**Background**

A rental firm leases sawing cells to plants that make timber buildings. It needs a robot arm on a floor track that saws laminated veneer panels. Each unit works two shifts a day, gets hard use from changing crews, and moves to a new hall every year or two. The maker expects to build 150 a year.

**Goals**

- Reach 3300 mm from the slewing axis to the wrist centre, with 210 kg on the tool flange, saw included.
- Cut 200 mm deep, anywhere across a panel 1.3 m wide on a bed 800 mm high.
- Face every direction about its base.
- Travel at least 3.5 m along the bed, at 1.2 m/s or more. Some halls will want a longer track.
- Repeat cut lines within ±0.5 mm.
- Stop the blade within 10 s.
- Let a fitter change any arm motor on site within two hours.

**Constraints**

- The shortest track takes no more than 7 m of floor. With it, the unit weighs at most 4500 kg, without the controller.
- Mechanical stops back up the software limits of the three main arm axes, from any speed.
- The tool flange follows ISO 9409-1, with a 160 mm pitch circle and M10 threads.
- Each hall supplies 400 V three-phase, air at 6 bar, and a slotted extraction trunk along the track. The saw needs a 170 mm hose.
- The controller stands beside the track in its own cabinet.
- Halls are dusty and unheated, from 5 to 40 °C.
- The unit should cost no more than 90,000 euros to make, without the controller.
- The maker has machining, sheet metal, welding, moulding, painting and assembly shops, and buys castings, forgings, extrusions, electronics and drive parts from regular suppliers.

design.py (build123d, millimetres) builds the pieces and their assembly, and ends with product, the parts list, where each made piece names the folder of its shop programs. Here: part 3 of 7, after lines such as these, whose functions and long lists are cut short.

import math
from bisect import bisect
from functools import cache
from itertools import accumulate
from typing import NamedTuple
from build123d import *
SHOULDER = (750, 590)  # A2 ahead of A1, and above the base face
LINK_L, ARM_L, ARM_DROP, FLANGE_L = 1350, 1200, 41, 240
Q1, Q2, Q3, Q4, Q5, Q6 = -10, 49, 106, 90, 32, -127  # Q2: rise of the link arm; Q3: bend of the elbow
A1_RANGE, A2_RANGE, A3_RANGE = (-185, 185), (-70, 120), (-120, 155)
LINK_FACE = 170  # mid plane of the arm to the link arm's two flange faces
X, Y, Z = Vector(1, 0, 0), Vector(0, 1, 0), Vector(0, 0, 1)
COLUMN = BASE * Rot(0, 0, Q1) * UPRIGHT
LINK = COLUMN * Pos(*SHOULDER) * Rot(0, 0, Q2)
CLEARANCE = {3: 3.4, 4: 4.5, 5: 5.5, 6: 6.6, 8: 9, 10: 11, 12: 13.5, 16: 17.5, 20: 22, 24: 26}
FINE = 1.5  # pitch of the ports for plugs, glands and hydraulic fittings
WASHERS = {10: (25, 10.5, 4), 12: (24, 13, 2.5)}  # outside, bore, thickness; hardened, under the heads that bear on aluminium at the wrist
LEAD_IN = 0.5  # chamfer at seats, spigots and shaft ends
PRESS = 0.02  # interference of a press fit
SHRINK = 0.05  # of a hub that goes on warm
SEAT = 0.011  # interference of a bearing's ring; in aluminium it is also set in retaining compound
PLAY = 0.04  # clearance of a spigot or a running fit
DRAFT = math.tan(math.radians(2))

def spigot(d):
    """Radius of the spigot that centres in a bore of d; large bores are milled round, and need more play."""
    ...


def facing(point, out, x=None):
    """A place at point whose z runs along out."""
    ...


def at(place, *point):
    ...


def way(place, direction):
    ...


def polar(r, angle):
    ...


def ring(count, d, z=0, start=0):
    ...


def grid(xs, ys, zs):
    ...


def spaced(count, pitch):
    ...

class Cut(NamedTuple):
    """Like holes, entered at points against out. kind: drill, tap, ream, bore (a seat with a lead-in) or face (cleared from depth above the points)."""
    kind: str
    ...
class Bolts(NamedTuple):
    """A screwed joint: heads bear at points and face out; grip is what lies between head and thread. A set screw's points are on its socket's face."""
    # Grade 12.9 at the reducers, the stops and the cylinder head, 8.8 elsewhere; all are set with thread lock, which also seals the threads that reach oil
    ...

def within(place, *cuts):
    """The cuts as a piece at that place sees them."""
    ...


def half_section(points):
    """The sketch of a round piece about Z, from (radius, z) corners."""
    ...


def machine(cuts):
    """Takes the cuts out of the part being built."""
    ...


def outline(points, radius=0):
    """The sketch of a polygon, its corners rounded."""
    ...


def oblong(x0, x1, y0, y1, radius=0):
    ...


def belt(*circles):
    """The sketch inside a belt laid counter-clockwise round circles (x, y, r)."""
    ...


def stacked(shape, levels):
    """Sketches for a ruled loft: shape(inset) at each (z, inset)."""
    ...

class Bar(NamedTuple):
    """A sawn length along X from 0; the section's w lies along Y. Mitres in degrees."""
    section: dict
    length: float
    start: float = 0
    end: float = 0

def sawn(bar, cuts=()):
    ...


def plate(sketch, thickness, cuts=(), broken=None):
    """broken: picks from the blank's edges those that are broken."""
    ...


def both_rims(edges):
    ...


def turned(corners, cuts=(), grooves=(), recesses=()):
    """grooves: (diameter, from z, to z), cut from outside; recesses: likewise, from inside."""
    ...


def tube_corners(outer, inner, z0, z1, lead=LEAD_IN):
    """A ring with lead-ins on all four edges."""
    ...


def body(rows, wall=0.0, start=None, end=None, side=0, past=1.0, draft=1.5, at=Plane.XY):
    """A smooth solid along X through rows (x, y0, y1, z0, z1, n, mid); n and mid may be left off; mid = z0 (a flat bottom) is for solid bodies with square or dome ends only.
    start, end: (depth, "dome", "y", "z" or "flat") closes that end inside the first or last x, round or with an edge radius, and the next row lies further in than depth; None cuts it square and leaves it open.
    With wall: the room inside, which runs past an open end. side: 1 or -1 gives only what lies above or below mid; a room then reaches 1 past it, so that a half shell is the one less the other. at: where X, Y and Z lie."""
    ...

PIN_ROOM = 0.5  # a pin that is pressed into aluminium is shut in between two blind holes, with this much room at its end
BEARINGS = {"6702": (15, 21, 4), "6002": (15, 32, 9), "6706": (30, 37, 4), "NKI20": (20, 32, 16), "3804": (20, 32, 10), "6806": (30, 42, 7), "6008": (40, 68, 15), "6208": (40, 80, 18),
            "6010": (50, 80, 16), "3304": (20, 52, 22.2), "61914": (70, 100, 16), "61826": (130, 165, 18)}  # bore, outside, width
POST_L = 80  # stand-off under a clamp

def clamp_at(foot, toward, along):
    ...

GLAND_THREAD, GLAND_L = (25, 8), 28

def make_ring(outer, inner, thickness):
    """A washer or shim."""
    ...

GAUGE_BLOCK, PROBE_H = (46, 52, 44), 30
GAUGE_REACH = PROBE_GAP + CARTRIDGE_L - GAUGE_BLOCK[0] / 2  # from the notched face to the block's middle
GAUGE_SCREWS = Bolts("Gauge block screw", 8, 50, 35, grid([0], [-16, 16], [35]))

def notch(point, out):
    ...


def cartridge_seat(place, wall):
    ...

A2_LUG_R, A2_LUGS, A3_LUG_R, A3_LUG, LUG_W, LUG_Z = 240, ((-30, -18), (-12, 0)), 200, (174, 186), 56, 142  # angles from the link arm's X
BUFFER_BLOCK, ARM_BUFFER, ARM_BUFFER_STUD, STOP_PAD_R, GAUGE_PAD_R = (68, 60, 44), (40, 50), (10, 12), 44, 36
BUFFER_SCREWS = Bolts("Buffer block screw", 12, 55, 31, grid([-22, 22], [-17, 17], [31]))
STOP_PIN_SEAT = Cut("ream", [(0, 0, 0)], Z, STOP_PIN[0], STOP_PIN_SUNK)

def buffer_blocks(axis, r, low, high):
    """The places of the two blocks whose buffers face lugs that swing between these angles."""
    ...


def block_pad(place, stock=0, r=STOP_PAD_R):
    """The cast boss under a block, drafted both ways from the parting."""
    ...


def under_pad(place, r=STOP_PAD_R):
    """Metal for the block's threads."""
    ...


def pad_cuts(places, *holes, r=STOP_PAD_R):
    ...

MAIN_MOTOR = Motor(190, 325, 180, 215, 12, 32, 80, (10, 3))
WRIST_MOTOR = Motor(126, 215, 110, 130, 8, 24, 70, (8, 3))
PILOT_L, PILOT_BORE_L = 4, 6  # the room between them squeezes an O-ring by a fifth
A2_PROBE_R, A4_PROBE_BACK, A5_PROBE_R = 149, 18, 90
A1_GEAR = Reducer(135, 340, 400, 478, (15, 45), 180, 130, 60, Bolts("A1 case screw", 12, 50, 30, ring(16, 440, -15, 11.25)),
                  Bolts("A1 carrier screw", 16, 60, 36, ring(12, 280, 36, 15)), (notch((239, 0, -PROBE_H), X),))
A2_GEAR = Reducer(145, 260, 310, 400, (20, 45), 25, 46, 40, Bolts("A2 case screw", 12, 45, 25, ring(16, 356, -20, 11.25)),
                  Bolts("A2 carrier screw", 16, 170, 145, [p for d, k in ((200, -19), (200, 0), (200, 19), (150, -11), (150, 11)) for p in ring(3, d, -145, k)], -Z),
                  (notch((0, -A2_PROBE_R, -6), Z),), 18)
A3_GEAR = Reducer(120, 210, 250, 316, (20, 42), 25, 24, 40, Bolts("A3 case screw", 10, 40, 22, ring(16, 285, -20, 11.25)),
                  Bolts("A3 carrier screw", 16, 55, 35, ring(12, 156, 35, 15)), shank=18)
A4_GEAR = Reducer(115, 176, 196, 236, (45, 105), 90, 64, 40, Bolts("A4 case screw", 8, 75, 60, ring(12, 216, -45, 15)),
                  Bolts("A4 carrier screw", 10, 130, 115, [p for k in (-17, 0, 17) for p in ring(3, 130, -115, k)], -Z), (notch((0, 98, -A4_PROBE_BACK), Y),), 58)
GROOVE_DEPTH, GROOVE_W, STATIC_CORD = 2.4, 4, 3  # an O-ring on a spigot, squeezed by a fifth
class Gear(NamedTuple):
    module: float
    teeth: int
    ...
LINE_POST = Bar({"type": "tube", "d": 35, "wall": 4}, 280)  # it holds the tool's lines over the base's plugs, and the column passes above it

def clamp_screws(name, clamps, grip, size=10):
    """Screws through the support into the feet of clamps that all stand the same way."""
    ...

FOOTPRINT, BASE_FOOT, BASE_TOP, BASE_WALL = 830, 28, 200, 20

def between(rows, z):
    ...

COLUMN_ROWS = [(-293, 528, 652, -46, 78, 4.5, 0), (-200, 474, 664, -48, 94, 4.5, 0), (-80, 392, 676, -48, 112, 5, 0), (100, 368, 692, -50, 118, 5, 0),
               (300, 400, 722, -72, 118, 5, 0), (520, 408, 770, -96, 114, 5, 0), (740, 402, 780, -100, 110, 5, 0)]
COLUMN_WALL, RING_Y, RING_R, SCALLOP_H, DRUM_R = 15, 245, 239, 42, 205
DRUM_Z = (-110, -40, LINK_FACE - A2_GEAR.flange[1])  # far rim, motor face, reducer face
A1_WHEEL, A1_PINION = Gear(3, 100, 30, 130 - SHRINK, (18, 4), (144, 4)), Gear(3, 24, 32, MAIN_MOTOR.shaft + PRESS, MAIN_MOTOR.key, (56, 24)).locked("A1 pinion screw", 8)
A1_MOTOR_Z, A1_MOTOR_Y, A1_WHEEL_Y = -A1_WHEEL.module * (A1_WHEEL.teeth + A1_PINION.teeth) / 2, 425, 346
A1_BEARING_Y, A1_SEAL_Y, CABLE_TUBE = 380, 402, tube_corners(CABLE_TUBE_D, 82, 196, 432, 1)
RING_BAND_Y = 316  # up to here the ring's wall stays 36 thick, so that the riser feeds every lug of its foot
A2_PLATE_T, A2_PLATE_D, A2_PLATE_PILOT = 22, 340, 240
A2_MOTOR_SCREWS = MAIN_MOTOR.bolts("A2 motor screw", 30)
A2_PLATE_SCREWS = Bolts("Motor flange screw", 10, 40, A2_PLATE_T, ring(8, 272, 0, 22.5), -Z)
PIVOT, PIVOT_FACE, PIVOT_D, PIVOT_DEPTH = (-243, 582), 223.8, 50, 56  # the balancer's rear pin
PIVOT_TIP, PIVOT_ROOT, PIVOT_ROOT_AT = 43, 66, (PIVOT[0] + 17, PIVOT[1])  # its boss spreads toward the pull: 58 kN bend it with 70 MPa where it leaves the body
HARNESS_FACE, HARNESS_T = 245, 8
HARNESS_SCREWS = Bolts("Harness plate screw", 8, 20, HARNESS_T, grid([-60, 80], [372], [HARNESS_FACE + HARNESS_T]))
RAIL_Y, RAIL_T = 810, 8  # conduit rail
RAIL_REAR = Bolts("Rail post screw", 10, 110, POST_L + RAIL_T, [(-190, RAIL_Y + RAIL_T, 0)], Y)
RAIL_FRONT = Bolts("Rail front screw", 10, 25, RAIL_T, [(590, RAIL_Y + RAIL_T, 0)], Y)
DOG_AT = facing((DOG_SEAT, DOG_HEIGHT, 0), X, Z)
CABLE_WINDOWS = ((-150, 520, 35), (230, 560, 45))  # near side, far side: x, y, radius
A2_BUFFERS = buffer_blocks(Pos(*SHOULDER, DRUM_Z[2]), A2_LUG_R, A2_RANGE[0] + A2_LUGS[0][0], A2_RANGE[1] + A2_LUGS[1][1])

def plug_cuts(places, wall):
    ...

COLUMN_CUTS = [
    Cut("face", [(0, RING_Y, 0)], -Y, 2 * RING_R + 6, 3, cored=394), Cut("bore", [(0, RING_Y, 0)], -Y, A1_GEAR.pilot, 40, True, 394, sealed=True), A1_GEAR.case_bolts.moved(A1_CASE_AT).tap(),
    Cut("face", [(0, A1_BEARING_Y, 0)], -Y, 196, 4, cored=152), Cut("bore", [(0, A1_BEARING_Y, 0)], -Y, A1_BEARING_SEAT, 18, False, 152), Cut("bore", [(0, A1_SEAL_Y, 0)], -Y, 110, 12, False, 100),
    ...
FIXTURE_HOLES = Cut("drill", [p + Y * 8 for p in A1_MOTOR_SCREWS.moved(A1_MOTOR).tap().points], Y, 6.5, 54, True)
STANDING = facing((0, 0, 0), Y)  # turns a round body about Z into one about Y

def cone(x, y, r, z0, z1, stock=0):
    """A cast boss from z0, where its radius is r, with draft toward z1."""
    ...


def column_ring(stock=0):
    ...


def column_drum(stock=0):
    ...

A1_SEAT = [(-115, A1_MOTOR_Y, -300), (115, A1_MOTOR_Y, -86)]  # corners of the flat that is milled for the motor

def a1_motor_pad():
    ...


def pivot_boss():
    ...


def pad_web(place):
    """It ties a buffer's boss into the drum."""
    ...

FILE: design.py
def column_skin(stock=0):
    """With stock, the pivot's boss is level with the harness bosses, so that the raw casting lies on all three."""
    with BuildPart() as skin:
        add(body(COLUMN_ROWS, start=(58, "z")))
        add([column_ring(stock), column_drum(stock), a1_motor_pad(), pivot_boss()])
        if stock:
            add(cone(*PIVOT, PIVOT_TIP, PIVOT_FACE, HARNESS_FACE, stock))
        add([*(block_pad(place, stock) for place in A2_BUFFERS), *map(pad_web, A2_BUFFERS)])
        add(DOG_AT * Solid.make_cylinder(STOP_PAD_R, 30, Plane((0, 0, -30))))  # the stop dog's boss
        add(STANDING * turned([(0, 420), (62, 420), (62, 464), (40, 480), (0, 480)]))  # collar round the cables' way
        add([cone(x, y, 24, 150, HARNESS_FACE, stock) for x, y, _ in HARNESS_SCREWS.points])
        for bolts in (RAIL_REAR, RAIL_FRONT):
            x, y, _ = bolts.below(bolts.grip)[0]
            add(Solid.make_cylinder(22, 80, Plane((x, y - 80, 0), z_dir=Y)))
    return skin.part


def cable_windows():
    return [cone(x, y, r + 3, 20 * side, 140 * side) for (x, y, r), side in zip(CABLE_WINDOWS, (1, -1))]


def column_room(stock=0):
    far, floor, near = DRUM_Z
    with BuildPart() as room:
        add(body(COLUMN_ROWS, COLUMN_WALL, start=(58, "z")))
        add([column_ring(), Solid.make_cylinder(DRUM_R - 14, 400, Plane((*SHOULDER, -200))), Solid.make_cylinder(72, 100, Plane((*PIVOT_ROOT_AT, 52)))], mode=Mode.SUBTRACT)
        add(Solid.make_cylinder(26, 70, Plane((RAIL_FRONT.points[0][0], RAIL_Y - 55, 0), z_dir=Y)), mode=Mode.SUBTRACT)
        add(STANDING * turned([(0, RING_Y - 12), (197, RING_Y - 12), (197, RING_Y + 40), (203, RING_Y + 40), (203, RING_BAND_Y), (219, RING_BAND_Y + 5), (219, 378), (206, 388), (102, 393),
                               (95, 386), (95, A1_BEARING_Y - stock), (76, A1_BEARING_Y - stock), (76, A1_SEAL_Y), (50, A1_SEAL_Y), (50, 460), (0, 460)]))
        add(DOG_AT * Solid.make_cylinder(STOP_PAD_R - 5, 37, Plane((0, 0, -37))), mode=Mode.SUBTRACT)
        add(Solid.make_cylinder(45, 73, Plane((0, 339, A1_MOTOR_Z), z_dir=Y)))
        x, y, _ = A2_BUFFERS[0].position
        extrude(Pos(0, 0, 12) * belt((x, y, 26), (x - 20, y + 60, 26)), 66, dir=Z)  # the lower buffer's boss is cored out
        add([*cable_windows(), Solid.make_cylinder(22, PIVOT_FACE - 30, Plane((*PIVOT, 40)))])
        add(Pos(*SHOULDER) * turned([(0, far - 6), (186, far - 6), (179, floor - 3.5), (179, floor - stock), (117, floor - stock), (117, floor + 30), (152, floor + 30), (160, floor + 38),
                                     (160, near - 32), (152, near - 32), (152, near + 8), (0, near + 8)]))
    return room.part


def make_rotating_column():
    with BuildPart() as column:
        add(column_skin())
        add(column_room(), mode=Mode.SUBTRACT)
        (x0, y, z0), (x1, _, z1) = A1_SEAT
        add(Solid.make_box(x1 - x0, 20, z1 - z0, Plane((x0, y, z0))), mode=Mode.SUBTRACT)
        machine([*COLUMN_CUTS, FIXTURE_HOLES])
    return column.part


def make_a1_input():
    g = A1_GEAR
    with BuildPart() as shaft:
        revolve(half_section(tube_corners(g.core, 96, BASE_TOP - A1_BEARING_Y - 18, -12.1, 1)), Axis.Z)
        extrude(Pos(0, 0, BASE_TOP - A1_WHEEL_Y) * oblong(60, g.core / 2 + A1_WHEEL.key[1], -A1_WHEEL.key[0] / 2, A1_WHEEL.key[0] / 2), A1_WHEEL.width, dir=-Z)
    return shaft.part


def make_cable_tube():
    return turned(CABLE_TUBE)


A2_PLATE_GROOVE = (A2_PLATE_PILOT - 2 * GROOVE_DEPTH, A2_PLATE_T + 4, A2_PLATE_T + 4 + GROOVE_W)  # diameter, from, to
A2_PLATE = [(31, A2_PLATE_T + 12), (spigot(A2_PLATE_PILOT) - 1, A2_PLATE_T + 12), (spigot(A2_PLATE_PILOT), A2_PLATE_T + 11), (spigot(A2_PLATE_PILOT), A2_PLATE_T),
            (A2_PLATE_D / 2, A2_PLATE_T), (A2_PLATE_D / 2, 1), (A2_PLATE_D / 2 - 1, 0), (MAIN_MOTOR.pilot / 2 + LEAD_IN, 0), (MAIN_MOTOR.pilot / 2, LEAD_IN),
            (MAIN_MOTOR.pilot / 2, PILOT_BORE_L), (30, PILOT_BORE_L), (30, A2_PLATE_T + 11)]
A2_PLATE_CUTS = [A2_PLATE_SCREWS.clear(), A2_MOTOR_SCREWS.tap()._replace(depth=19)]
POST = tube_corners(25, 11, 0, POST_L)
RAIL_CLAMPS = [clamp_at((-110, RAIL_Y + RAIL_T, 0), Y, X), clamp_at((720, RAIL_Y + RAIL_T + POST_L, 0), Y, X)]
RAIL_CLAMP_SCREWS = [clamp_screws("Rear clamp screw", RAIL_CLAMPS[:1], RAIL_T), clamp_screws("Front clamp screw", RAIL_CLAMPS[1:], RAIL_T + POST_L)]
CONDUIT_RAIL = Bar({"type": "rect", "w": RAIL_T, "h": 40}, 960)
CONDUIT_RAIL_AT = Pos(-215, RAIL_Y + RAIL_T / 2)
CONDUIT_RAIL_CUTS = within(CONDUIT_RAIL_AT, RAIL_REAR.clear(0, RAIL_T), RAIL_FRONT.clear(), *[b.clear(0, RAIL_T) for b in RAIL_CLAMP_SCREWS])


def make_motor_flange():
    return turned(A2_PLATE, A2_PLATE_CUTS, [A2_PLATE_GROOVE])


def make_rail_post():
    return turned(POST)


def make_conduit_rail():
    return sawn(CONDUIT_RAIL, CONDUIT_RAIL_CUTS)


# resolver box with its board, on the harness plate
HARNESS_AT = Pos(0, 0, HARNESS_FACE)
# The front clamp stands on a post, so that the balancer swings down behind the harness and above the plate
HARNESS_CLAMPS = [clamp_at((x, y, HARNESS_FACE + HARNESS_T + post), Z, X) for x, y, post in ((-60, 455, 0), (240, 428, POST_L))]
HARNESS_CLAMP_SCREWS = [clamp_screws("Harness clamp screw", HARNESS_CLAMPS[:1], HARNESS_T, 8), clamp_screws("Harness post screw", HARNESS_CLAMPS[1:], HARNESS_T + POST_L, 8)]
RDC, RDC_W, RDC_D, RDC_WALL, RDC_FLOOR = Pos(-232, 424, HARNESS_FACE + HARNESS_T), 150, 66, 10, 8
RDC_SCREWS = Bolts("Resolver box screw", 5, 16, HARNESS_T, grid([-69, 69], [-40, 40], [-HARNESS_T]), -Z)
RDC_LID_SCREWS = Bolts("Resolver lid screw", 4, 12, 3, grid([-67, 67], [-67, 67], [RDC_D + 3]))
BOARD_SIZE, BOARD_T, BOARD_CORNER, BOARD_HOLES, BOARD_Z = (120, 84), 1.6, 6, grid([-55, 55], [-37, 37], [0]), RDC_FLOOR + 10
BOARD_AT = Pos(0, -16, BOARD_Z)
RESOLVER_PLUGS, DATA_PLUG = [(x, y) for x in (-54, 54) for y in spaced(3, 21)[::-1]], (-38.25, 36)  # middles of the sockets for A1 to A6, and for the data line
BOARD_SCREWS = Bolts("Board screw", 3, 6, BOARD_T, [(x, y, BOARD_T) for x, y, _ in BOARD_HOLES])
RDC_PORT, RDC_OUTLET = (0, 46), (RDC_W / 2, 15, 46)  # the cable gland in the floor; in the side, the socket for the resolvers of A3 to A6
GLAND_AT = facing((*RDC_PORT, 0), -Z)
RDC_PLUG_THREAD, RDC_PLUG_L = (20, 9), 50
RDC_CUTS = [RDC_SCREWS.tap(), RDC_LID_SCREWS.tap(), Cut("tap", [at(BOARD_AT, x, y, -BOARD_Z) for x, y, _ in BOARD_HOLES], -Z, 3, RDC_FLOOR, True),
            Cut("tap", [GLAND_AT.position], -Z, GLAND_THREAD[0], RDC_FLOOR, True, fine=FINE), Cut("tap", [RDC_OUTLET], X, RDC_PLUG_THREAD[0], RDC_WALL, True, fine=FINE)]
RDC_LID_CUTS = [RDC_LID_SCREWS.moved(Pos(0, 0, -RDC_D)).clear()]
# The conduit rod stands on a tail of the harness plate, and turns with the column
ROD, ROD_FOOT = LINE_POST._replace(length=570), (-470, 345)
ROD_AT = Pos(*ROD_FOOT, HARNESS_FACE + HARNESS_T + ROD.section["d"] / 2) * Rot(0, 0, 90)
ROD_FOOT_SCREWS = Bolts("Rod foot screw", 8, 45, ROD.section["d"], grid([15, 75], [0], [ROD.section["d"] / 2]))
ROD_CLAMP = clamp_at(at(ROD_AT, 215, 0, -ROD.section["d"] / 2), -Z, Vector(*polar(1, 45)))
ROD_SCREW = clamp_screws("Rod clamp screw", [ROD_CLAMP], ROD.section["d"])
ROD_CUTS = [ROD_FOOT_SCREWS.clear(), *within(ROD_AT, ROD_SCREW.clear())]
HARNESS_PLATE_CUTS = within(HARNESS_AT, HARNESS_SCREWS.clear(), *[bolts.clear(0, HARNESS_T) for bolts in HARNESS_CLAMP_SCREWS], RDC_SCREWS.moved(RDC).clear(),
                            Cut("drill", [at(RDC, *RDC_PORT, 0)], Z, 36, HARNESS_T, True), ROD_FOOT_SCREWS.moved(ROD_AT).tap(HARNESS_T))


def make_harness_plate():
    x, y = ROD_FOOT
    tail = [(-310, y + 45), (x + 18, y + 45), (x + 18, y + 90), (x - 18, y + 90), (x - 18, y), (-280, y), (-250, 375)]
    return plate(outline([*tail, (-150, 375), (-150, 425), (-88, 425), (-88, 352), (108, 352), (108, 400), (262, 400), (262, 444), (130, 444), (20, 478),
                          (-150, 478), (-150, 499), (-310, 499)], 6), HARNESS_T, HARNESS_PLATE_CUTS)


def make_conduit_rod():
    return sawn(ROD, ROD_CUTS)


def rdc_pocket():
    half = RDC_W / 2 - RDC_WALL
    return oblong(-half, half, -half, half, 14)


def make_resolver_box():
    with BuildPart() as box:
        extrude(oblong(-RDC_W / 2, RDC_W / 2, -RDC_W / 2, RDC_W / 2, 8), RDC_D)
        extrude(Pos(0, 0, RDC_FLOOR) * rdc_pocket(), RDC_D, mode=Mode.SUBTRACT)
        machine(RDC_CUTS)
    return box.part


def make_resolver_lid():  # it is bedded in liquid sealant against the dust, as are the tower's lid and the wrist's cover
    return plate(oblong(-RDC_W / 2, RDC_W / 2, -RDC_W / 2, RDC_W / 2, 8), 3, RDC_LID_CUTS)


def make_resolver_plug():
    """A sealed round socket with its keyed plug and coupling nut."""
    size, length = RDC_PLUG_THREAD
    return turned([(7, RDC_PLUG_L), (10, RDC_PLUG_L), (12, 34), (14, 32), (14, 12), (11.5, 12), (11.5, 4), (14, 4), (14, 0), (size / 2, 0), (size / 2, -length), (7, -length)])


def make_resolver_board():
    w, h = BOARD_SIZE
    return plate(oblong(-w / 2, w / 2, -h / 2, h / 2, BOARD_CORNER), BOARD_T, [Cut("drill", BOARD_SCREWS.points, Z, 3.2, BOARD_T, True)])


def make_spacer():
    """Hexagon spacer M3 x 10, male and female."""
    with BuildPart() as spacer:
        with BuildSketch():
            RegularPolygon(2.75, 6, major_radius=False)
        extrude(amount=10)
        Cylinder(1.5, 6, align=(Align.CENTER, Align.CENTER, Align.MAX))
        machine([SPACER_THREAD])
    return spacer.part


SPACER_THREAD = Cut("tap", [(0, 0, 10)], Z, 3, 7, True)

# ---------------------------------------------------------------- link arm (X from A2 to A3)
LINK_MID, LINK_WALL, HUB_TOP, ELBOW_FLOOR = 208, 14, 215, LINK_FACE + A3_GEAR.output_bolts.grip
LINK_ROWS = [(x, -half, half, 180, top, (3.6, 5), LINK_MID) for x, half, top in (
    (-212, 212, 338), (25, 212, 338), (150, 190, 338), (300, 160, 336), (500, 135, 334), (750, 122, 332), (1000, 124, 328), (1200, 140, 322), (1335, 152, 318), (1502, 152, 318))]
LINK_ENDS = dict(start=(212, "z"), end=(152, "z"))
HOOD = (-215, -45, 245)  # the arc at which the box section opens over the hub
HORN, HORN_R, HORN_TOP, FORK = (-22, 198), 50, 322, (240, 284)  # the balancer's rod is pinned in the fork
LINK_HUBS, ELBOW_WINDOW, ELBOW_SEAT = ((0, 134), (LINK_L, 110)), 118, 92
ELBOW_BOSSES, ELBOW_BOSS_R, ELBOW_BOSS_H = [(LINK_L + x, y) for x, y, _ in A3_GEAR.output_bolts.points], 13, 3  # one under each screw's head
A2_LINK_AT, A3_LINK_AT = Pos(0, 0, LINK_FACE), Pos(LINK_L, 0, LINK_FACE)
VALVE_FACE, VALVE_T = 348, 5
VALVE_SCREWS = Bolts("Valve plate screw", 8, 16, VALVE_T, grid([520, 880], [-25, 45], [VALVE_FACE + VALVE_T]))
HORN_PIN_D, HORN_PIN_L, KEEPER_T = 25, 112, 6
KEEPER_AT = Pos(*HORN, HORN_TOP) * Rot(0, 0, -Q2 + 8)
KEEPER_SCREWS = Bolts("Keeper screw", 8, 20, KEEPER_T, grid([-29, 29], [0], [KEEPER_T]))
HORN_PIN_SCREW = Bolts("Horn pin screw", 8, 20, KEEPER_T, [(0, 0, KEEPER_T)])
A2_CARTRIDGE = Pos(-A2_PROBE_R, 0, HUB_TOP)
# The link arm fits the router only aslant, on a wedge: four holes under the valve plate take the wedge's screws
LINK_TILTS = [(-18 * side, 18 * side, 48) for side in (1, -1)]
WEDGE_CROSSINGS = grid([600, 940], [10], [256])
WEDGE_HOLES = [Cut("drill", [Vector(p) + up * 90 for p in WEDGE_CROSSINGS], up, 6.5, 180, True) for up in (way(Rot(*tilt).inverse(), Z) for tilt in LINK_TILTS)]
WEDGE_PAD_W, WEDGE_PAD_H = 14, 6  # from each side the drill starts on a cast pad that is square to it
# Its faces are then ground in one set-up, and its pilots are small enough to be drilled and reamed from the solid, in one jig with the screws' holes
LINK_PILOTS = [Cut("ream", [(0, 0, LINK_FACE)], -Z, A2_GEAR.spigot, 10), Cut("ream", [(LINK_L, 0, LINK_FACE)], -Z, A3_GEAR.spigot, LINK_WALL, True)]
LINK_CUTS = [A2_GEAR.output_bolts.moved(A2_LINK_AT).tap(), A3_GEAR.output_bolts.moved(A3_LINK_AT).clear(), VALVE_SCREWS.tap(),
             Cut("ream", [(*HORN, HORN_TOP)], Z, HORN_PIN_D, HORN_PIN_L), KEEPER_SCREWS.moved(KEEPER_AT).tap(), *cartridge_seat(A2_CARTRIDGE, 36),
             notch((LINK_L - A3_LUG_R - LUG_W / 2, 0, LINK_FACE - A3_GEAR.flange[1] + PROBE_H), -X)._replace(depth=2.5)]


def link_horn():
    shape = lambda i: belt((*HORN, HORN_R + 4 - i), (190, 118, 62 - i))
    with BuildPart() as horn:
        loft(stacked(shape, [(186, 6), (191, 1), (LINK_MID, 0), (HORN_TOP - 6, 4), (HORN_TOP, 10)]), ruled=True)
    return horn.part


def stop_lug(r, angles):
    """Its flanks lie on radii of the joint."""
    def shape(inset):
        low, high = angles[0] + math.degrees(inset / r), angles[1] - math.degrees(inset / r)
        inner, outer = r - LUG_W / 2 + inset, r + LUG_W / 2 - inset
        return outline([polar(inner, low), polar(outer, low), polar(outer, high), polar(inner, high)], 5)

    with BuildPart() as lug:
        loft(stacked(shape, [(188, -0.8), (LUG_Z, 0.8)]), ruled=True)
    return lug.part


def wedge_pads():
    """On the link arm's top, under the valve plate, and on its underside: each end is a ramp, square to one of the wedge's holes."""
    pads, lean = [], abs(WEDGE_HOLES[0].out.X / WEDGE_HOLES[0].out.Z)
    tall = WEDGE_PAD_H + 24
    flank = tall * DRAFT
    for x, y, z in WEDGE_CROSSINGS:
        k = bisect([row[0] for row in LINK_ROWS], x)
        _, under, top = between([(row[0], *row[3:5]) for row in LINK_ROWS[k - 1:k + 1]], x)
        for side, skin in ((1, top), (-1, under)):
            long, wide = (abs(skin - z) + WEDGE_PAD_H / 2) * lean + (tall - WEDGE_PAD_H / 2) / lean, WEDGE_PAD_W / 2 + flank
            root = Plane((x - long, y + side * wide, skin + side * (WEDGE_PAD_H - tall)), x_dir=X, z_dir=-Y * side)
            pads.append(Solid.make_wedge(2 * long, tall, 2 * wide, tall / lean, flank, 2 * long - tall / lean, 2 * wide - flank, root))
    return pads


def link_skin(stock=0):
    with BuildPart() as skin:
        add(body(LINK_ROWS, **LINK_ENDS))
        add(link_horn())
        add([*(stop_lug(A2_LUG_R, lug) for lug in A2_LUGS), Pos(LINK_L, 0) * stop_lug(A3_LUG_R, A3_LUG)])
        add([cone(x, 0, r, 200, LINK_FACE, stock) for x, r in LINK_HUBS])
        add(Pos(LINK_L, 0) * turned([(0, 250), (140, 250), (135, 318), (129, 324), (0, 324)]))  # bead round the elbow window
        add([Pos(x, y) * Rot(0, 0, 45) * turned([(0, 310), (24, 310), (16, VALVE_FACE + stock), (0, VALVE_FACE + stock)]) for x, y, _ in VALVE_SCREWS.points])
        add(wedge_pads())
    return skin.part


def link_room(stock=0):
    with BuildPart() as room:
        add(body(LINK_ROWS, LINK_WALL, **LINK_ENDS))
        add([Solid.make_cylinder(150, HUB_TOP - 150, Plane((0, 0, 150))), Solid.make_cylinder(ELBOW_WINDOW + 8, ELBOW_FLOOR - 156, Plane((LINK_L, 0, 150))),
             Solid.make_cylinder(ELBOW_SEAT + 2, ELBOW_FLOOR - ELBOW_BOSS_H - 150, Plane((LINK_L, 0, 150))),
             *[Solid.make_cylinder(ELBOW_BOSS_R, ELBOW_FLOOR + stock - 190, Plane((x, y, 190))) for x, y in ELBOW_BOSSES],
             Solid.make_cylinder(80, 250, Plane((*HORN, 150)))], mode=Mode.SUBTRACT)
        add([Solid.make_box(330, 480, HUB_TOP - 150, Plane((-260, -240, 150)))], mode=Mode.SUBTRACT)
        add(Solid.make_cylinder(50, 40, Plane((LINK_L, 0, LINK_FACE + LINK_WALL))))  # the elbow's hub is cored out inside its screws
    return room.part


def link_windows():
    """The hood over the hub, the elbow window and the balancer's fork."""
    fork = Pos(*HORN, FORK[0]) * Rot(0, 0, -27) * oblong(-110, 46, -125, 125, 20)
    return [Solid.make_cylinder(HOOD[2], 135, Plane((*HOOD[:2], HUB_TOP))), Solid.make_cylinder(ELBOW_WINDOW, 100, Plane((LINK_L, 0, 230))),
            Solid.extrude(fork, Z * (FORK[1] - FORK[0]))]


def make_link_arm():
    with BuildPart() as link:
        add(link_skin())
        for room in (link_room(), *link_windows()):
            add(room, mode=Mode.SUBTRACT)
        machine([*WEDGE_HOLES, *LINK_PILOTS, *LINK_CUTS])
    return link.part


# pneumatic box and valve row on the link arm
VALVE_AT = Pos(0, 0, VALVE_FACE)
AIR_BOX, AIR_BOX_SIZE = Pos(760, 262, VALVE_FACE + VALVE_T), (500, 300, 120)  # it clears the near accumulator even when A2's upper buffer is flat
AIR_BOX_SCREWS = Bolts("Air box screw", 5, 10, 5, grid([-236, 236], [-162, 162], [5]))  # through its four lugs
VALVE_ROW = Pos(755, 82, VALVE_FACE + VALVE_T)
VALVE_ROW_SCREWS = Bolts("Valve row screw", 5, 10, 5, grid([-215, 215], [0], [5]))
LINK_CLAMPS = [clamp_at((x, y, VALVE_FACE + VALVE_T), Z, X) for x, y in ((425, 25), (1010, 0))]
LINK_CLAMP_SCREWS = clamp_screws("Link clamp screw", LINK_CLAMPS, VALVE_T)
LINK_HOSE_CLAMP = clamp_at((545, 470, VALVE_FACE), -Z, Vector(*polar(1, -14)))
LINK_HOSE_SCREW = clamp_screws("Link hose screw", [LINK_HOSE_CLAMP], VALVE_T)
TAB_HOLES = Cut("drill", grid([670, 755], [-138], [VALVE_FACE + VALVE_T]), Z, 9, VALVE_T, True)  # spare, in the plate's lower tab
VALVE_PLATE_CUTS = within(VALVE_AT, VALVE_SCREWS.clear(), AIR_BOX_SCREWS.moved(AIR_BOX).tap(VALVE_T), VALVE_ROW_SCREWS.moved(VALVE_ROW).tap(VALVE_T), LINK_CLAMP_SCREWS.clear(),
                          LINK_HOSE_SCREW.clear(), TAB_HOLES)


def make_valve_plate():
    return plate(outline([(70, 8), (480, 8), (480, -42), (595, -42), (595, -160), (790, -160), (790, -42), (1035, -42), (1035, 25), (1008, 25), (1008, 436),
                          (978, 436), (978, 405), (580, 405), (580, 490), (514, 490), (514, 48), (70, 48)], 5),
                 VALVE_T, VALVE_PLATE_CUTS, both_rims)


def make_air_box():
    w, h, d = AIR_BOX_SIZE
    with BuildPart() as box:
        extrude(oblong(2 - w / 2, w / 2 - 2, 2 - h / 2, h / 2 - 2, 4), d - 18)
        extrude(Pos(0, 0, d - 18) * oblong(-w / 2, w / 2, -h / 2, h / 2, 6), 18)
        chamfer(box.faces().sort_by(Axis.Z)[-1].edges(), 2)
        extrude(Pos(0, 0, d) * oblong(-45, 75, -65, 65, 6), 10, taper=20)  # filter vent
        with Locations(*grid([15], spaced(6, 17), [d + 10])):
            Box(90, 7, 8, mode=Mode.SUBTRACT)
        with Locations(*grid([22 - w / 2, w / 2 - 22], [22 - h / 2, h / 2 - 22], [d])):  # door locks
            Cylinder(7, 6)
        extrude([oblong(x - 10, x + 10, y - 12 - 6 * (y > 0), y + 12 + 6 * (y < 0), 4) for x, y, _ in AIR_BOX_SCREWS.points], AIR_BOX_SCREWS.grip)
        extrude(Pos(0, 0, 14) * oblong(5 - w / 2, w / 2 - 5, 5 - h / 2, h / 2 - 5), d - 18, mode=Mode.SUBTRACT)
        machine([AIR_BOX_SCREWS.clear()])
    return box.part


def make_valve_terminal(count, pitch, width, bolts):
    """A row of solenoid valves on their manifold, with push-in fittings."""
    half = count * pitch / 2
    with BuildPart() as row:
        extrude(oblong(-half - 26, half + 26, -width / 2, width / 2, 4), bolts.grip)
        extrude(oblong(-half, half, -width / 2, width / 2), 40)
        with Locations(*grid(spaced(count, pitch), [0], [65])):
            Box(pitch - 6, width - 8, 50)
        with Locations(*grid(spaced(count, pitch), [-width / 4, width / 4], [97])):
            Cylinder(min(pitch, width) / 5, 14)
        machine([bolts.clear()])
    return row.part


# ---------------------------------------------------------------- balancer (X from its rear pin toward the rod eye)
BALANCER_Z = sum(FORK) / 2
HORN_POINT = at(COLUMN.inverse() * LINK, *HORN, 0)
BALANCER_SPAN = math.hypot(HORN_POINT.X - PIVOT[0], HORN_POINT.Y - PIVOT[1])
BALANCER = COLUMN * Pos(*PIVOT, BALANCER_Z) * Rot(0, 0, math.degrees(math.atan2(HORN_POINT.Y - PIVOT[1], HORN_POINT.X - PIVOT[0])))
ROD_EYE = BALANCER * Pos(BALANCER_SPAN, 0)
# Oil on the ring face pulls the rod: 176 bar and 36 kN with the link upright, 8.2 kN m with it level. The whole stroke pushes 0.79 L into 3.6 L of nitrogen:
# 235 bar at rest, and 280 bar and 58 kN after the fastest swing. A burst disc opens at 330 bar
BORE_D, BARREL_D, ROD_D = 65, 80, 40
EYE_R, EYE_W, EYE_NOSE, REAR_BUSH_L = 58, 76, 66, 70  # the eye's face shuts the barrel's mouth, on liquid sealant
# The head is bolted on, so that the welded barrel is honed right through; 280 bar put 25 kN on each screw, half its preload
HEAD_X, HEAD_L, REGISTER, REGISTER_D, HEAD_FLOOR = 515, 65, 14, 79, 14.5  # the barrel's spigot in the head's bore
BARREL_END = HEAD_X + REGISTER
BARREL_L = BARREL_END - EYE_NOSE
BARREL_LEAD = (1.5, 6)  # the cone that leads the piston's seal in: a side, long
BALANCER_CORD, BALANCER_GROOVE = 2.5, (2, 3.15)  # its O-rings, 90 Shore; depth and width of their grooves
BARREL_GROOVE = (REGISTER_D - 2 * BALANCER_GROOVE[0], BARREL_L - 4 - BALANCER_GROOVE[1], BARREL_L - 4)  # diameter, from, to
HEAD_FLANGE_T, HEAD_FLANGE_STOCK = 19.6, 0.4  # it is welded from behind, and then ground square to the bore
HEAD_SCREWS = Bolts("Head screw", 10, 80, HEAD_L, grid([-38, 38], [-38, 38], [HEAD_L]))
HEAD_FLANGE_CUTS = [HEAD_SCREWS.moved(Pos(0, 0, HEAD_FLANGE_T)).tap(HEAD_FLANGE_T)]
BREATHER, BREATHER_PITCH, BREATHER_AT = (8, 8, 13, 8), 1, facing((54, -22, -EYE_W / 2), -Z)  # filters the air behind the piston
BARREL_SCREWS = Bolts("Barrel screw", 10, 30, 12, grid([EYE_NOSE + 12], [-50, 50], [-19, 19]), X)
BARREL_FLANGE_AT = facing((EYE_NOSE, 0, 0), X)
BARREL_FLANGE_CUTS = within(BARREL_FLANGE_AT, BARREL_SCREWS.clear())
REAR_EYE_CUTS = [Cut("bore", [(0, 0, EYE_W / 2)], Z, PIVOT_D + 10, EYE_W, True), BARREL_SCREWS.tap(), Cut("drill", [(EYE_NOSE, BREATHER_AT.position.Y, 0)], X, 5, 22),
                 Cut("drill", [BREATHER_AT.position], -Z, 5, EYE_W / 2 + 3), Cut("tap", [BREATHER_AT.position], -Z, BREATHER[0], BREATHER[1] + 3, fine=BREATHER_PITCH)]
PIVOT_TOP = BALANCER_Z + EYE_W / 2 + 0.2 - PIVOT_FACE
PIVOT_R = PIVOT_D / 2 - PLAY
PIVOT_PIN = [(0, PIVOT_TOP), (PIVOT_R - 1, PIVOT_TOP), (PIVOT_R, PIVOT_TOP - 1), (PIVOT_R, 1 - PIVOT_DEPTH), (PIVOT_R - 1, -PIVOT_DEPTH), (0, -PIVOT_DEPTH)]
PIVOT_AT = Pos(*PIVOT, PIVOT_FACE)
PIVOT_SCREW = Bolts("Pivot screw", 12, 25, 8, [(0, 0, PIVOT_TOP + 8)])
PIVOT_PIN_CUTS = [PIVOT_SCREW.tap()]
PIVOT_CAP = tube_corners(80, CLEARANCE[12], 0, 8, 1)
ROD_L, ROD_EYE_L, ROD_EYE_R, ROD_EYE_W, PISTON_L = 619, 64, 36, 36, 36
ROD_BUSH_L = 35  # the rear eye alone places the balancer sideways: the rod's eye has 4 mm to each side in the cast fork
ROD_LEAD, PISTON_RECESS = (2, 6), 16  # the rod's ends are coned for the seals, and the rear one centres the piston
PISTON_ROD = Bar({"type": "round", "d": ROD_D}, ROD_L)
ROD_START = -ROD_EYE_L - ROD_L
PISTON_AT = facing((ROD_START + PISTON_RECESS - PISTON_L, 0, 0), X)
PISTON_SCREW = Bolts("Piston screw", 20, 50, PISTON_L - PISTON_RECESS, [PISTON_AT.position], -X)  # metal on metal, 120 kN of preload against a pull of 58
ROD_STUD_L, ROD_STUD_IN_EYE = 60, 27
PISTON_ROD_CUTS = [*within(Pos(ROD_START, 0), PISTON_SCREW.tap()), Cut("tap", [(ROD_L, 0, 0)], X, 20, 38)]
ROD_EYE_CUTS = [Cut("bore", [(0, 0, ROD_EYE_W / 2)], Z, HORN_PIN_D + 7, ROD_EYE_W, True), Cut("tap", [(-ROD_EYE_L, 0, 0)], -X, 20, ROD_STUD_IN_EYE + 3)]
PISTON_R, PISTON_HOLE = BORE_D / 2 - 0.2, 10.5  # it runs on its guide rings
PISTON = [(ROD_D / 2 + LEAD_IN, PISTON_L), (PISTON_R - 1, PISTON_L), (PISTON_R, PISTON_L - 1), (PISTON_R, 1), (PISTON_R - 1, 0), (PISTON_HOLE + LEAD_IN, 0), (PISTON_HOLE, LEAD_IN),
          (PISTON_HOLE, PISTON_L - PISTON_RECESS - LEAD_IN), (PISTON_HOLE + LEAD_IN, PISTON_L - PISTON_RECESS), (ROD_D / 2 + 0.03, PISTON_L - PISTON_RECESS),
          (ROD_D / 2 + 0.03, PISTON_L - LEAD_IN)]
PISTON_GROOVE, GUIDE_GROOVES = (54, 16, 20), [(62, 5, 11), (62, 25, 31)]  # diameter, from, to
PISTON_ROD_GROOVE = (ROD_D + 2 * BALANCER_GROOVE[0], 28, 28 + BALANCER_GROOVE[1])  # an O-ring in the recess seals the piston on the rod
HEAD_PLACE = facing((HEAD_X, 0, 0), X)  # the head's own x is the balancer's Y, and its y the balancer's Z
VESSEL_X, VESSEL_YS, GALLERY_Z, HEAD_TOP = 120, (-45, 125), 26, 153

ROD_SEAL, ROD_SEAL_Z, WIPER = (ROD_D, 52, 10), 34, (ROD_D, 50, 7)  # bore, outside, length; the oil presses the seal onto its shoulder
GUIDE, GUIDE_COLLAR = (ROD_D + 0.12, 46, 16), (58, 14)  # pressing closes its bore by 0.03 and the rod's chrome takes 0.04; the collar holds wiper and bellows
ROD_GUIDE = [(WIPER[1] / 2 + LEAD_IN, GUIDE_COLLAR[1]), (GUIDE_COLLAR[0] / 2 - 1, GUIDE_COLLAR[1]), (GUIDE_COLLAR[0] / 2, GUIDE_COLLAR[1] - 1), (GUIDE_COLLAR[0] / 2, 0), (GUIDE[1] / 2 + 0.02, 0),
             *tube_corners(GUIDE[1] + 0.04, GUIDE[0], 0.5 - GUIDE[2], 0)[3:7], (GUIDE[0] / 2, GUIDE_COLLAR[1] - WIPER[2]), (WIPER[1] / 2, GUIDE_COLLAR[1] - WIPER[2]),
             (WIPER[1] / 2, GUIDE_COLLAR[1] - LEAD_IN)]
BURST_DISC, BURST_DISC_AT = (16, 12, 30, 14), facing((0, 50, 25), Y)
HEAD_OUTLINE = [(-50, -50), (55, -50), (85, -78), (HEAD_TOP, -78), (HEAD_TOP, HEAD_TOP), (92, HEAD_TOP), (92, 70), (55, 50), (-50, 50)]
HEAD_CUTS = [Cut("bore", [(0, 0, 0)], -Z, REGISTER_D, HEAD_FLOOR, sealed=True), Cut("bore", [(0, 0, HEAD_FLOOR)], -Z, 58, ROD_SEAL_Z - HEAD_FLOOR), Cut("bore", [(0, 0, ROD_SEAL_Z)], -Z, *ROD_SEAL[1:]),
             Cut("bore", [(0, 0, HEAD_L)], Z, *GUIDE[1:]), Cut("bore", [(0, 0, HEAD_L - GUIDE[2])], Z, ROD_D + 0.3, HEAD_L - GUIDE[2] - ROD_SEAL_Z - ROD_SEAL[2], True), HEAD_SCREWS.clear(),
             Cut("tap", [(VESSEL_X, y, 0) for y in VESSEL_YS], -Z, 20, 20, fine=FINE),
             Cut("drill", [(HEAD_TOP, 0, GALLERY_Z)], X, 10, HEAD_TOP - 25, True), Cut("tap", [(HEAD_TOP, 0, GALLERY_Z)], X, 16, 14, fine=FINE),
             Cut("drill", [(VESSEL_X, HEAD_TOP, GALLERY_Z)], Y, 14, 195), Cut("tap", [(VESSEL_X, HEAD_TOP, GALLERY_Z)], Y, 16, 14, fine=FINE),
             Cut("tap", [BURST_DISC_AT.position], Y, BURST_DISC[0], 23, True, fine=FINE)]


def rear_eye_outline():
    return belt((0, 0, EYE_R), (EYE_NOSE - 4, -58, 4), (EYE_NOSE - 4, 58, 4))


def make_rear_eye():
    return plate(Pos(0, 0, -EYE_W / 2) * rear_eye_outline(), EYE_W, REAR_EYE_CUTS)


def make_barrel_flange():
    with BuildPart() as flange:
        extrude(oblong(-66, 66, -52, 52, 20), 12)
        Cylinder(BARREL_D / 2 + 0.2, 30, mode=Mode.SUBTRACT)
        machine(BARREL_FLANGE_CUTS)
    return flange.part


def head_flange_outline():
    return (oblong(-50, 50, -50, 50, 12) - Face(Wire.make_circle(BARREL_D / 2 + 0.2))).face()


def make_head_flange():
    return plate(head_flange_outline(), HEAD_FLANGE_T, HEAD_FLANGE_CUTS)


def barrel_corners(stock=0):
    """stock: what is left in the bore for honing."""
    (side, long), bore, outer, nose, shoulder = BARREL_LEAD, BORE_D / 2, BARREL_D / 2, spigot(REGISTER_D), BARREL_L - REGISTER - 1
    return [(bore + LEAD_IN, BARREL_L), (nose - LEAD_IN, BARREL_L), (nose, BARREL_L - LEAD_IN), (nose, shoulder), (outer, shoulder - LEAD_IN), (outer, LEAD_IN), (outer - LEAD_IN, 0),
            (bore + side, 0), (bore - stock, long * (1 + stock / side)), (bore - stock, BARREL_L - LEAD_IN - stock)]


def make_barrel():
    return turned(barrel_corners(), grooves=[BARREL_GROOVE])


def make_cylinder_head():
    return plate(outline(HEAD_OUTLINE, 12), HEAD_L, HEAD_CUTS)


def make_rod_guide():
    return turned(ROD_GUIDE)


def make_piston():
    return turned(PISTON, grooves=[PISTON_GROOVE, *GUIDE_GROOVES], recesses=[PISTON_ROD_GROOVE])


def make_piston_ring(groove, outside, slit=0):
    with BuildPart() as band:
        add(make_ring(outside, groove[0], groove[2] - groove[1]))
        if slit:
            extrude(oblong(0, outside, -slit / 2, slit / 2), groove[2] - groove[1], mode=Mode.SUBTRACT)
    return band.part


def rod_leads():
    """Radius and place of the cones at the rod's two ends."""
    r, (side, long) = ROD_D / 2, ROD_LEAD
    return [(r - side, 0), (r, long)], [(r, ROD_L - long), (r - side, ROD_L)]


def make_piston_rod():
    rear, front = rod_leads()
    with BuildPart() as rod:
        revolve(Plane.YZ * half_section([(0, 0), *rear, *front, (0, ROD_L)]), Axis.X)
        machine(PISTON_ROD_CUTS)
    return rod.part


def rod_eye_outline():
    return belt((0, 0, ROD_EYE_R), (3 - ROD_EYE_L, 17, 3), (3 - ROD_EYE_L, -17, 3))


def make_rod_eye():
    return plate(Pos(0, 0, -ROD_EYE_W / 2) * rod_eye_outline(), ROD_EYE_W, ROD_EYE_CUTS)


def make_pivot_pin():
    return turned(PIVOT_PIN, PIVOT_PIN_CUTS)


def make_pivot_cap():
    return turned(PIVOT_CAP)


HORN_PIN = [(0, 0), ((HORN_PIN_D - PLAY) / 2 - 1, 0), ((HORN_PIN_D - PLAY) / 2, -1), ((HORN_PIN_D - PLAY) / 2, 1.2 - HORN_PIN_L), (HORN_PIN_D / 2 - 1, 0.2 - HORN_PIN_L), (0, 0.2 - HORN_PIN_L)]
KEEPER_CUTS, HORN_PIN_CUTS = [KEEPER_SCREWS.clear(), HORN_PIN_SCREW.clear()], [HORN_PIN_SCREW.tap()]


def make_horn_pin():
    return turned(HORN_PIN, HORN_PIN_CUTS)


def make_pin_keeper():
    return plate(belt((-26, 0, 18), (0, -3, 22), (26, 0, 18), (0, 3, 22)), KEEPER_T, KEEPER_CUTS)


def make_bush(bore, outer, length):
    """As sold: pressing it in closes the bore to its size."""
    return turned(tube_corners(outer + 0.06, bore + 0.05, -length / 2, length / 2))


def make_accumulator():
    with BuildPart() as vessel:
        with BuildSketch(Plane.XZ):
            with BuildLine():
                Polyline((22, 28), (22, 0), (10, 0), (10, -16), (4, -16), (4, 40))
                Spline((4, 40), (62, 66), (76, 125), (58, 195), (0, 228), tangents=((1, 0), (-1, 0)))
                Polyline((0, 228), (0, 262), (14, 262), (14, 236))
                Spline((14, 236), (66, 198), (84, 125), (68, 58), (22, 28), tangents=((1, -0.2), (-1, -0.25)))
            make_face()
        revolve(axis=Axis.Z)
    return vessel.part


def make_pressure_gauge():
    return turned([(0, 36), (28, 36), (28, 39), (33, 39), (33, 10), (11, 10), (11, 0), (8, 0), (8, -10), (0, -10)])


def make_filling_valve():
    """A check valve with its capped coupling, through which the oil is pumped in and let out."""
    with BuildPart() as valve:
        add(turned([(0, 34), (9, 34), (10, 33), (10, 16), (8, 16), (8, -12), (0, -12)]))
        with BuildSketch():
            RegularPolygon(11, 6, major_radius=False)
        extrude(amount=10)
    return valve.part


BELLOWS_X, BELLOWS_FOLDS, BELLOWS_DEPTH = -114, 30, 9  # it starts clear of the horn; its folds open to 540, and the stroke asks for 74 to 456


def make_bellows():
    """From its cuff on the rod back to its cuff on the guide's collar."""
    collar = HEAD_X + HEAD_L + GUIDE_COLLAR[1] - BALANCER_SPAN - BELLOWS_X
    small, large, cuff = ROD_D / 2 - 0.2, GUIDE_COLLAR[0] / 2 - 0.2, 10
    step = (collar + 2 + cuff) / (2 * BELLOWS_FOLDS + 1)
    folds = [(ROD_D / 2 + 2 + BELLOWS_DEPTH * (k % 2), step * k - cuff) for k in range(2 * BELLOWS_FOLDS + 2)]
    return turned([(small, 0), (small + 4, 0), *((r + 2.5, z) for r, z in folds), (large + 3, collar - cuff), (large, collar - cuff), (large, collar), *folds[::-1], (small, 2 - cuff)])


# ---------------------------------------------------------------- forearm (X from A3 along A4)
ARM_ROWS = [(-197, -208, 140, -136, 136, 5, 0), (-100, -208, 146, -126, 124, 4.5, 0), (0, -205, 150, -117, 116, 4, 0), (150, -195, 134, -115, 115, 3.2, 0),
            (330, -178, 100, -116, 116, 2.6, 0), (520, -164, 83, -117, 117, 2.2, 0), (680, -160, 78, -118, 118, 2, 0), (755, -159, 77, -118, 118, 2, 0)]
ARM_BACK, ARM_FRONT, ARM_WALL, ARM_DRUM_R = ARM_ROWS[0][0], ARM_ROWS[-1][0], 10, 164
ARM_FACE, A3_MOTOR_Z = LINK_FACE - A3_GEAR.flange[1], -137
A3_AT = Pos(0, 0, LINK_FACE)
A3_MOTOR = Pos(0, 0, A3_MOTOR_Z)
A3_MOTOR_SCREWS = MAIN_MOTOR.bolts("A3 motor screw", 35)
AXIS_4 = facing((0, -ARM_DROP, 0), X)  # z runs along A4 from the elbow; x is up
BULKHEAD, BULKHEAD_WAY = (-134, -102), 62
# The spur gears dip in 0.4 L of CLP 150 oil: a lip seal runs on each of the three shafts, and the case's flat joints get liquid sealant
SHAFT_SEALS = {"A4": (50, 72, 8), "A5": (30, 42, 7), "A6": (15, 23, 3)}
A4_BEARING_X = BULKHEAD[0] + 3
A4_SEAL_X = A4_BEARING_X + BEARINGS["6010"][2]
MOTOR_PLATE_T = 18
MOTOR_PLATE_AT = AXIS_4 * Pos(0, 0, ARM_BACK - MOTOR_PLATE_T)
# The A4 wheel grips its shaft only ahead of the bearing seat in the shaft's end
WRIST_WHEELS = {"A4": Gear(2, 58, 15, 50 - PRESS, (8, 2.5), (72, 12), relief=10), "A5": Gear(2, 52, 15, 30 - SHRINK, (8, 3)), "A6": Gear(2, 46, 15, 15 - PRESS, (5, 2))}
WRIST_PINIONS = {axis: Gear(2, 96 - wheel.teeth, 15, WRIST_MOTOR.shaft + PRESS, WRIST_MOTOR.key, (40, 13)).locked("Wrist pinion screw", 6) for axis, wheel in WRIST_WHEELS.items()}
GEAR_PLANES = {"A4": -159, "A5": -177, "A6": -195}
MOTOR_SPOTS = {"A4": polar(96, -44), "A5": polar(96, 180), "A6": polar(96, 44)}
WRIST_MOTORS = {axis: Pos(*MOTOR_SPOTS[axis]) * Rot(0, 0, turn) for axis, turn in (("A4", 180), ("A5", 180), ("A6", -90))}  # on the motor plate
WRIST_MOTOR_SCREWS = WRIST_MOTOR.bolts("Wrist motor screw", 25)
MOTOR_PLATE_SCREWS = Bolts("Motor plate screw", 8, 35, MOTOR_PLATE_T, [(x, s * y, 0) for x, y in ((158, 72), (-24, 114), (-112, 100)) for s in (-1, 1)], -Z)
MOTOR_PLATE_PINS = [(160, 0), (-70, 110)]
ADAPTER_L, ADAPTER_WALL, ADAPTER_PILOT = 85, 22, 130
ADAPTER_AT = AXIS_4 * Pos(0, 0, ARM_FRONT)
# Twelve screws at 40 kN hold 6 kN m by friction, against A4's peak of 4, and press their washers on with 130 MPa; the spigot centres the adapter, and a diamond pin clocks it
ADAPTER_CIRCLE, ADAPTER_GRIP, NOSE_WALL = 168, ADAPTER_WALL + WASHERS[12][2], 35
ADAPTER_SCREWS = Bolts("Adapter screw", 12, 50, ADAPTER_GRIP, ring(12, ADAPTER_CIRCLE, ADAPTER_GRIP, 15))
ADAPTER_PIN = Cut("ream", [(ADAPTER_CIRCLE / 2, 0, 0)], Z, 10, 12)
A4_AT = ADAPTER_AT * Pos(0, 0, ADAPTER_L + A4_GEAR.flange[1])
DECK_Y, ARM_DECK_T, DECK_POSTS = 185, 8, (-156, 315)
ARM_DECK_SCREWS = Bolts("Arm deck screw", 10, 25, ARM_DECK_T, grid([x + side for x in DECK_POSTS for side in (-16, 16)], [DECK_Y + ARM_DECK_T], [0]), Y)
ARM_PLUGS = [facing((-158, y, -128), -Z) for y in (-120, 56)]  # to drain and to fill the gear case
A3_GAUGE_AT = Rot(0, 0, -32) * Pos(A3_LUG_R + LUG_W / 2 + GAUGE_REACH, 0, ARM_FACE)
A3_BUFFERS = buffer_blocks(Pos(0, 0, ARM_FACE), A3_LUG_R, A3_RANGE[0] + A3_LUG[0], A3_RANGE[1] + A3_LUG[1])
ARM_CUTS = [
    Cut("face", [(0, 0, ARM_FACE)], Z, 2 * ARM_DRUM_R - 4, 9, cored=244), Cut("bore", [(0, 0, ARM_FACE)], Z, A3_GEAR.pilot, 30, True, 244), A3_GEAR.case_bolts.moved(A3_AT).tap(),
    *pad_cuts([A3_GAUGE_AT], GAUGE_SCREWS.tap(), r=GAUGE_PAD_R), *pad_cuts(A3_BUFFERS, BUFFER_SCREWS.tap(), STOP_PIN_SEAT),
    Cut("face", [A3_MOTOR.position], -Z, 276, 3, cored=120), Cut("bore", [A3_MOTOR.position], -Z, MAIN_MOTOR.pilot, PILOT_BORE_L, False, 120), A3_MOTOR_SCREWS.moved(A3_MOTOR).tap(26),
    MOTOR_PLATE_SCREWS.moved(MOTOR_PLATE_AT).tap(20), Cut("ream", [at(AXIS_4, *p, ARM_BACK) for p in MOTOR_PLATE_PINS], -X, 8, 12),
    Cut("face", [at(AXIS_4, 0, 0, A4_BEARING_X)], -X, 96, 5, cored=BULKHEAD_WAY), Cut("bore", [at(AXIS_4, 0, 0, A4_BEARING_X)], -X, 80 - SEAT, 16, False, BULKHEAD_WAY),
    Cut("bore", [at(AXIS_4, 0, 0, A4_SEAL_X)], -X, *SHAFT_SEALS["A4"][1:], False, BULKHEAD_WAY),
    Cut("bore", [ADAPTER_AT.position], X, ADAPTER_PILOT, NOSE_WALL, True, 124), ADAPTER_SCREWS.moved(ADAPTER_AT).tap(NOSE_WALL), ADAPTER_PIN.moved(ADAPTER_AT),
    ARM_DECK_SCREWS.tap(), *plug_cuts(ARM_PLUGS, 16)]


def gear_case_mouth():
    return belt(*[(*MOTOR_SPOTS[axis], r) for axis, r in (("A4", 52), ("A6", 56), ("A5", 52))])


def deck_post(x):
    return Plane.XZ.offset(-DECK_Y) * belt((x - 16, 0, 18), (x + 16, 0, 18))


def forearm_skin(stock=0):
    near, far = ARM_FACE + 3 * stock, A3_MOTOR_Z - stock  # the raw casting stands on its near face
    with BuildPart() as skin:
        add(body(ARM_ROWS))
        add(turned([(0, far), (134, far), (137, -112), (ARM_DRUM_R - 12, -84), (ARM_DRUM_R - 2, -60), (ARM_DRUM_R, 0), (ARM_DRUM_R - DRAFT * near, near), (0, near)]))
        add([block_pad(A3_GAUGE_AT, stock, GAUGE_PAD_R), *(block_pad(place, stock) for place in A3_BUFFERS)])
        extrude([deck_post(x) for x in DECK_POSTS], 100, dir=-Y)
    return skin.part


def forearm_room():
    with BuildPart() as room:
        add(body(ARM_ROWS, ARM_WALL))
        add([Solid.make_box(x1 - x0, 600, 400, Plane((x0, -300, -200))) for x0, x1 in ((ARM_BACK - 10, ARM_BACK + 20), BULKHEAD, (ARM_FRONT - NOSE_WALL, ARM_FRONT + 10))], mode=Mode.SUBTRACT)
        add([Solid.make_cylinder(ARM_DRUM_R - 6, 60, Plane((0, 0, ARM_FACE - 30))), Solid.make_cylinder(128, 60, Plane((0, 0, A3_MOTOR_Z - 34))),
             under_pad(A3_GAUGE_AT, GAUGE_PAD_R), *map(under_pad, A3_BUFFERS), *(plug * Pos(0, 0, -16) * Solid.make_cylinder(16, 30) for plug in ARM_PLUGS)], mode=Mode.SUBTRACT)
        add([Solid.make_box(90, 60, 50, Plane((-205, 122, -25)))], mode=Mode.SUBTRACT)
        extrude(AXIS_4 * Pos(0, 0, ARM_BACK - 12) * gear_case_mouth(), 50, dir=X)
        add([AXIS_4 * Solid.make_cylinder(BULKHEAD_WAY / 2, 52, Plane((0, 0, BULKHEAD[0] - 10))), AXIS_4 * Solid.make_cylinder(62, 60, Plane((0, 0, ARM_FRONT - 45)))])
        add([turned([(0, ARM_FACE + 14), (122, ARM_FACE + 14), (122, ARM_FACE - 30), (127, ARM_FACE - 30), (127, 46), (0, 46)]), Solid.make_cylinder(60, 60, Plane((0, 0, A3_MOTOR_Z - 14))),
             Solid.make_cylinder(118, 28, Plane((0, 0, A3_MOTOR_Z + 26)))])
    return room.part


def make_forearm():
    with BuildPart() as arm:
        add(forearm_skin())
        add(forearm_room(), mode=Mode.SUBTRACT)
        machine(ARM_CUTS)
    return arm.part


MOTOR_PLATE_CUTS = [Cut("bore", [(*p, 0) for p in MOTOR_SPOTS.values()], -Z, WRIST_MOTOR.pilot, MOTOR_PLATE_T, True), MOTOR_PLATE_SCREWS.clear(),
                    *[WRIST_MOTOR_SCREWS.moved(m).tap(MOTOR_PLATE_T) for m in WRIST_MOTORS.values()],
                    Cut("bore", [(0, 0, MOTOR_PLATE_T)], Z, 32 - SEAT, 9), Cut("face", [(0, 0, MOTOR_PLATE_T - 11)], Z, 26, 2),
                    Cut("ream", [(*p, MOTOR_PLATE_T) for p in MOTOR_PLATE_PINS], Z, 8, 10 + PIN_ROOM)]


def motor_plate_outline():
    _, low, high, _, half, *_ = ARM_ROWS[0]
    return oblong(low + ARM_DROP, high + ARM_DROP, 1 - half, half - 1, 66)


def make_motor_plate():
    return plate(motor_plate_outline(), MOTOR_PLATE_T, MOTOR_PLATE_CUTS)


ADAPTER = [(A4_GEAR.pilot / 2 + LEAD_IN, ADAPTER_L), (A4_GEAR.rim / 2 - 1, ADAPTER_L), (A4_GEAR.rim / 2, ADAPTER_L - 1), (A4_GEAR.rim / 2, 1), (A4_GEAR.rim / 2 - 1, 0),
           (spigot(ADAPTER_PILOT), 0), (spigot(ADAPTER_PILOT), -5), (ADAPTER_PILOT / 2 - 1, -6), (35.5, -6), (35, -5.5), (35, ADAPTER_WALL - 16), (40 - SEAT / 2, ADAPTER_WALL - 16),
           (40 - SEAT / 2, ADAPTER_WALL - LEAD_IN), (40 + LEAD_IN, ADAPTER_WALL), (A4_GEAR.pilot / 2, ADAPTER_WALL), (A4_GEAR.pilot / 2, ADAPTER_L - LEAD_IN)]
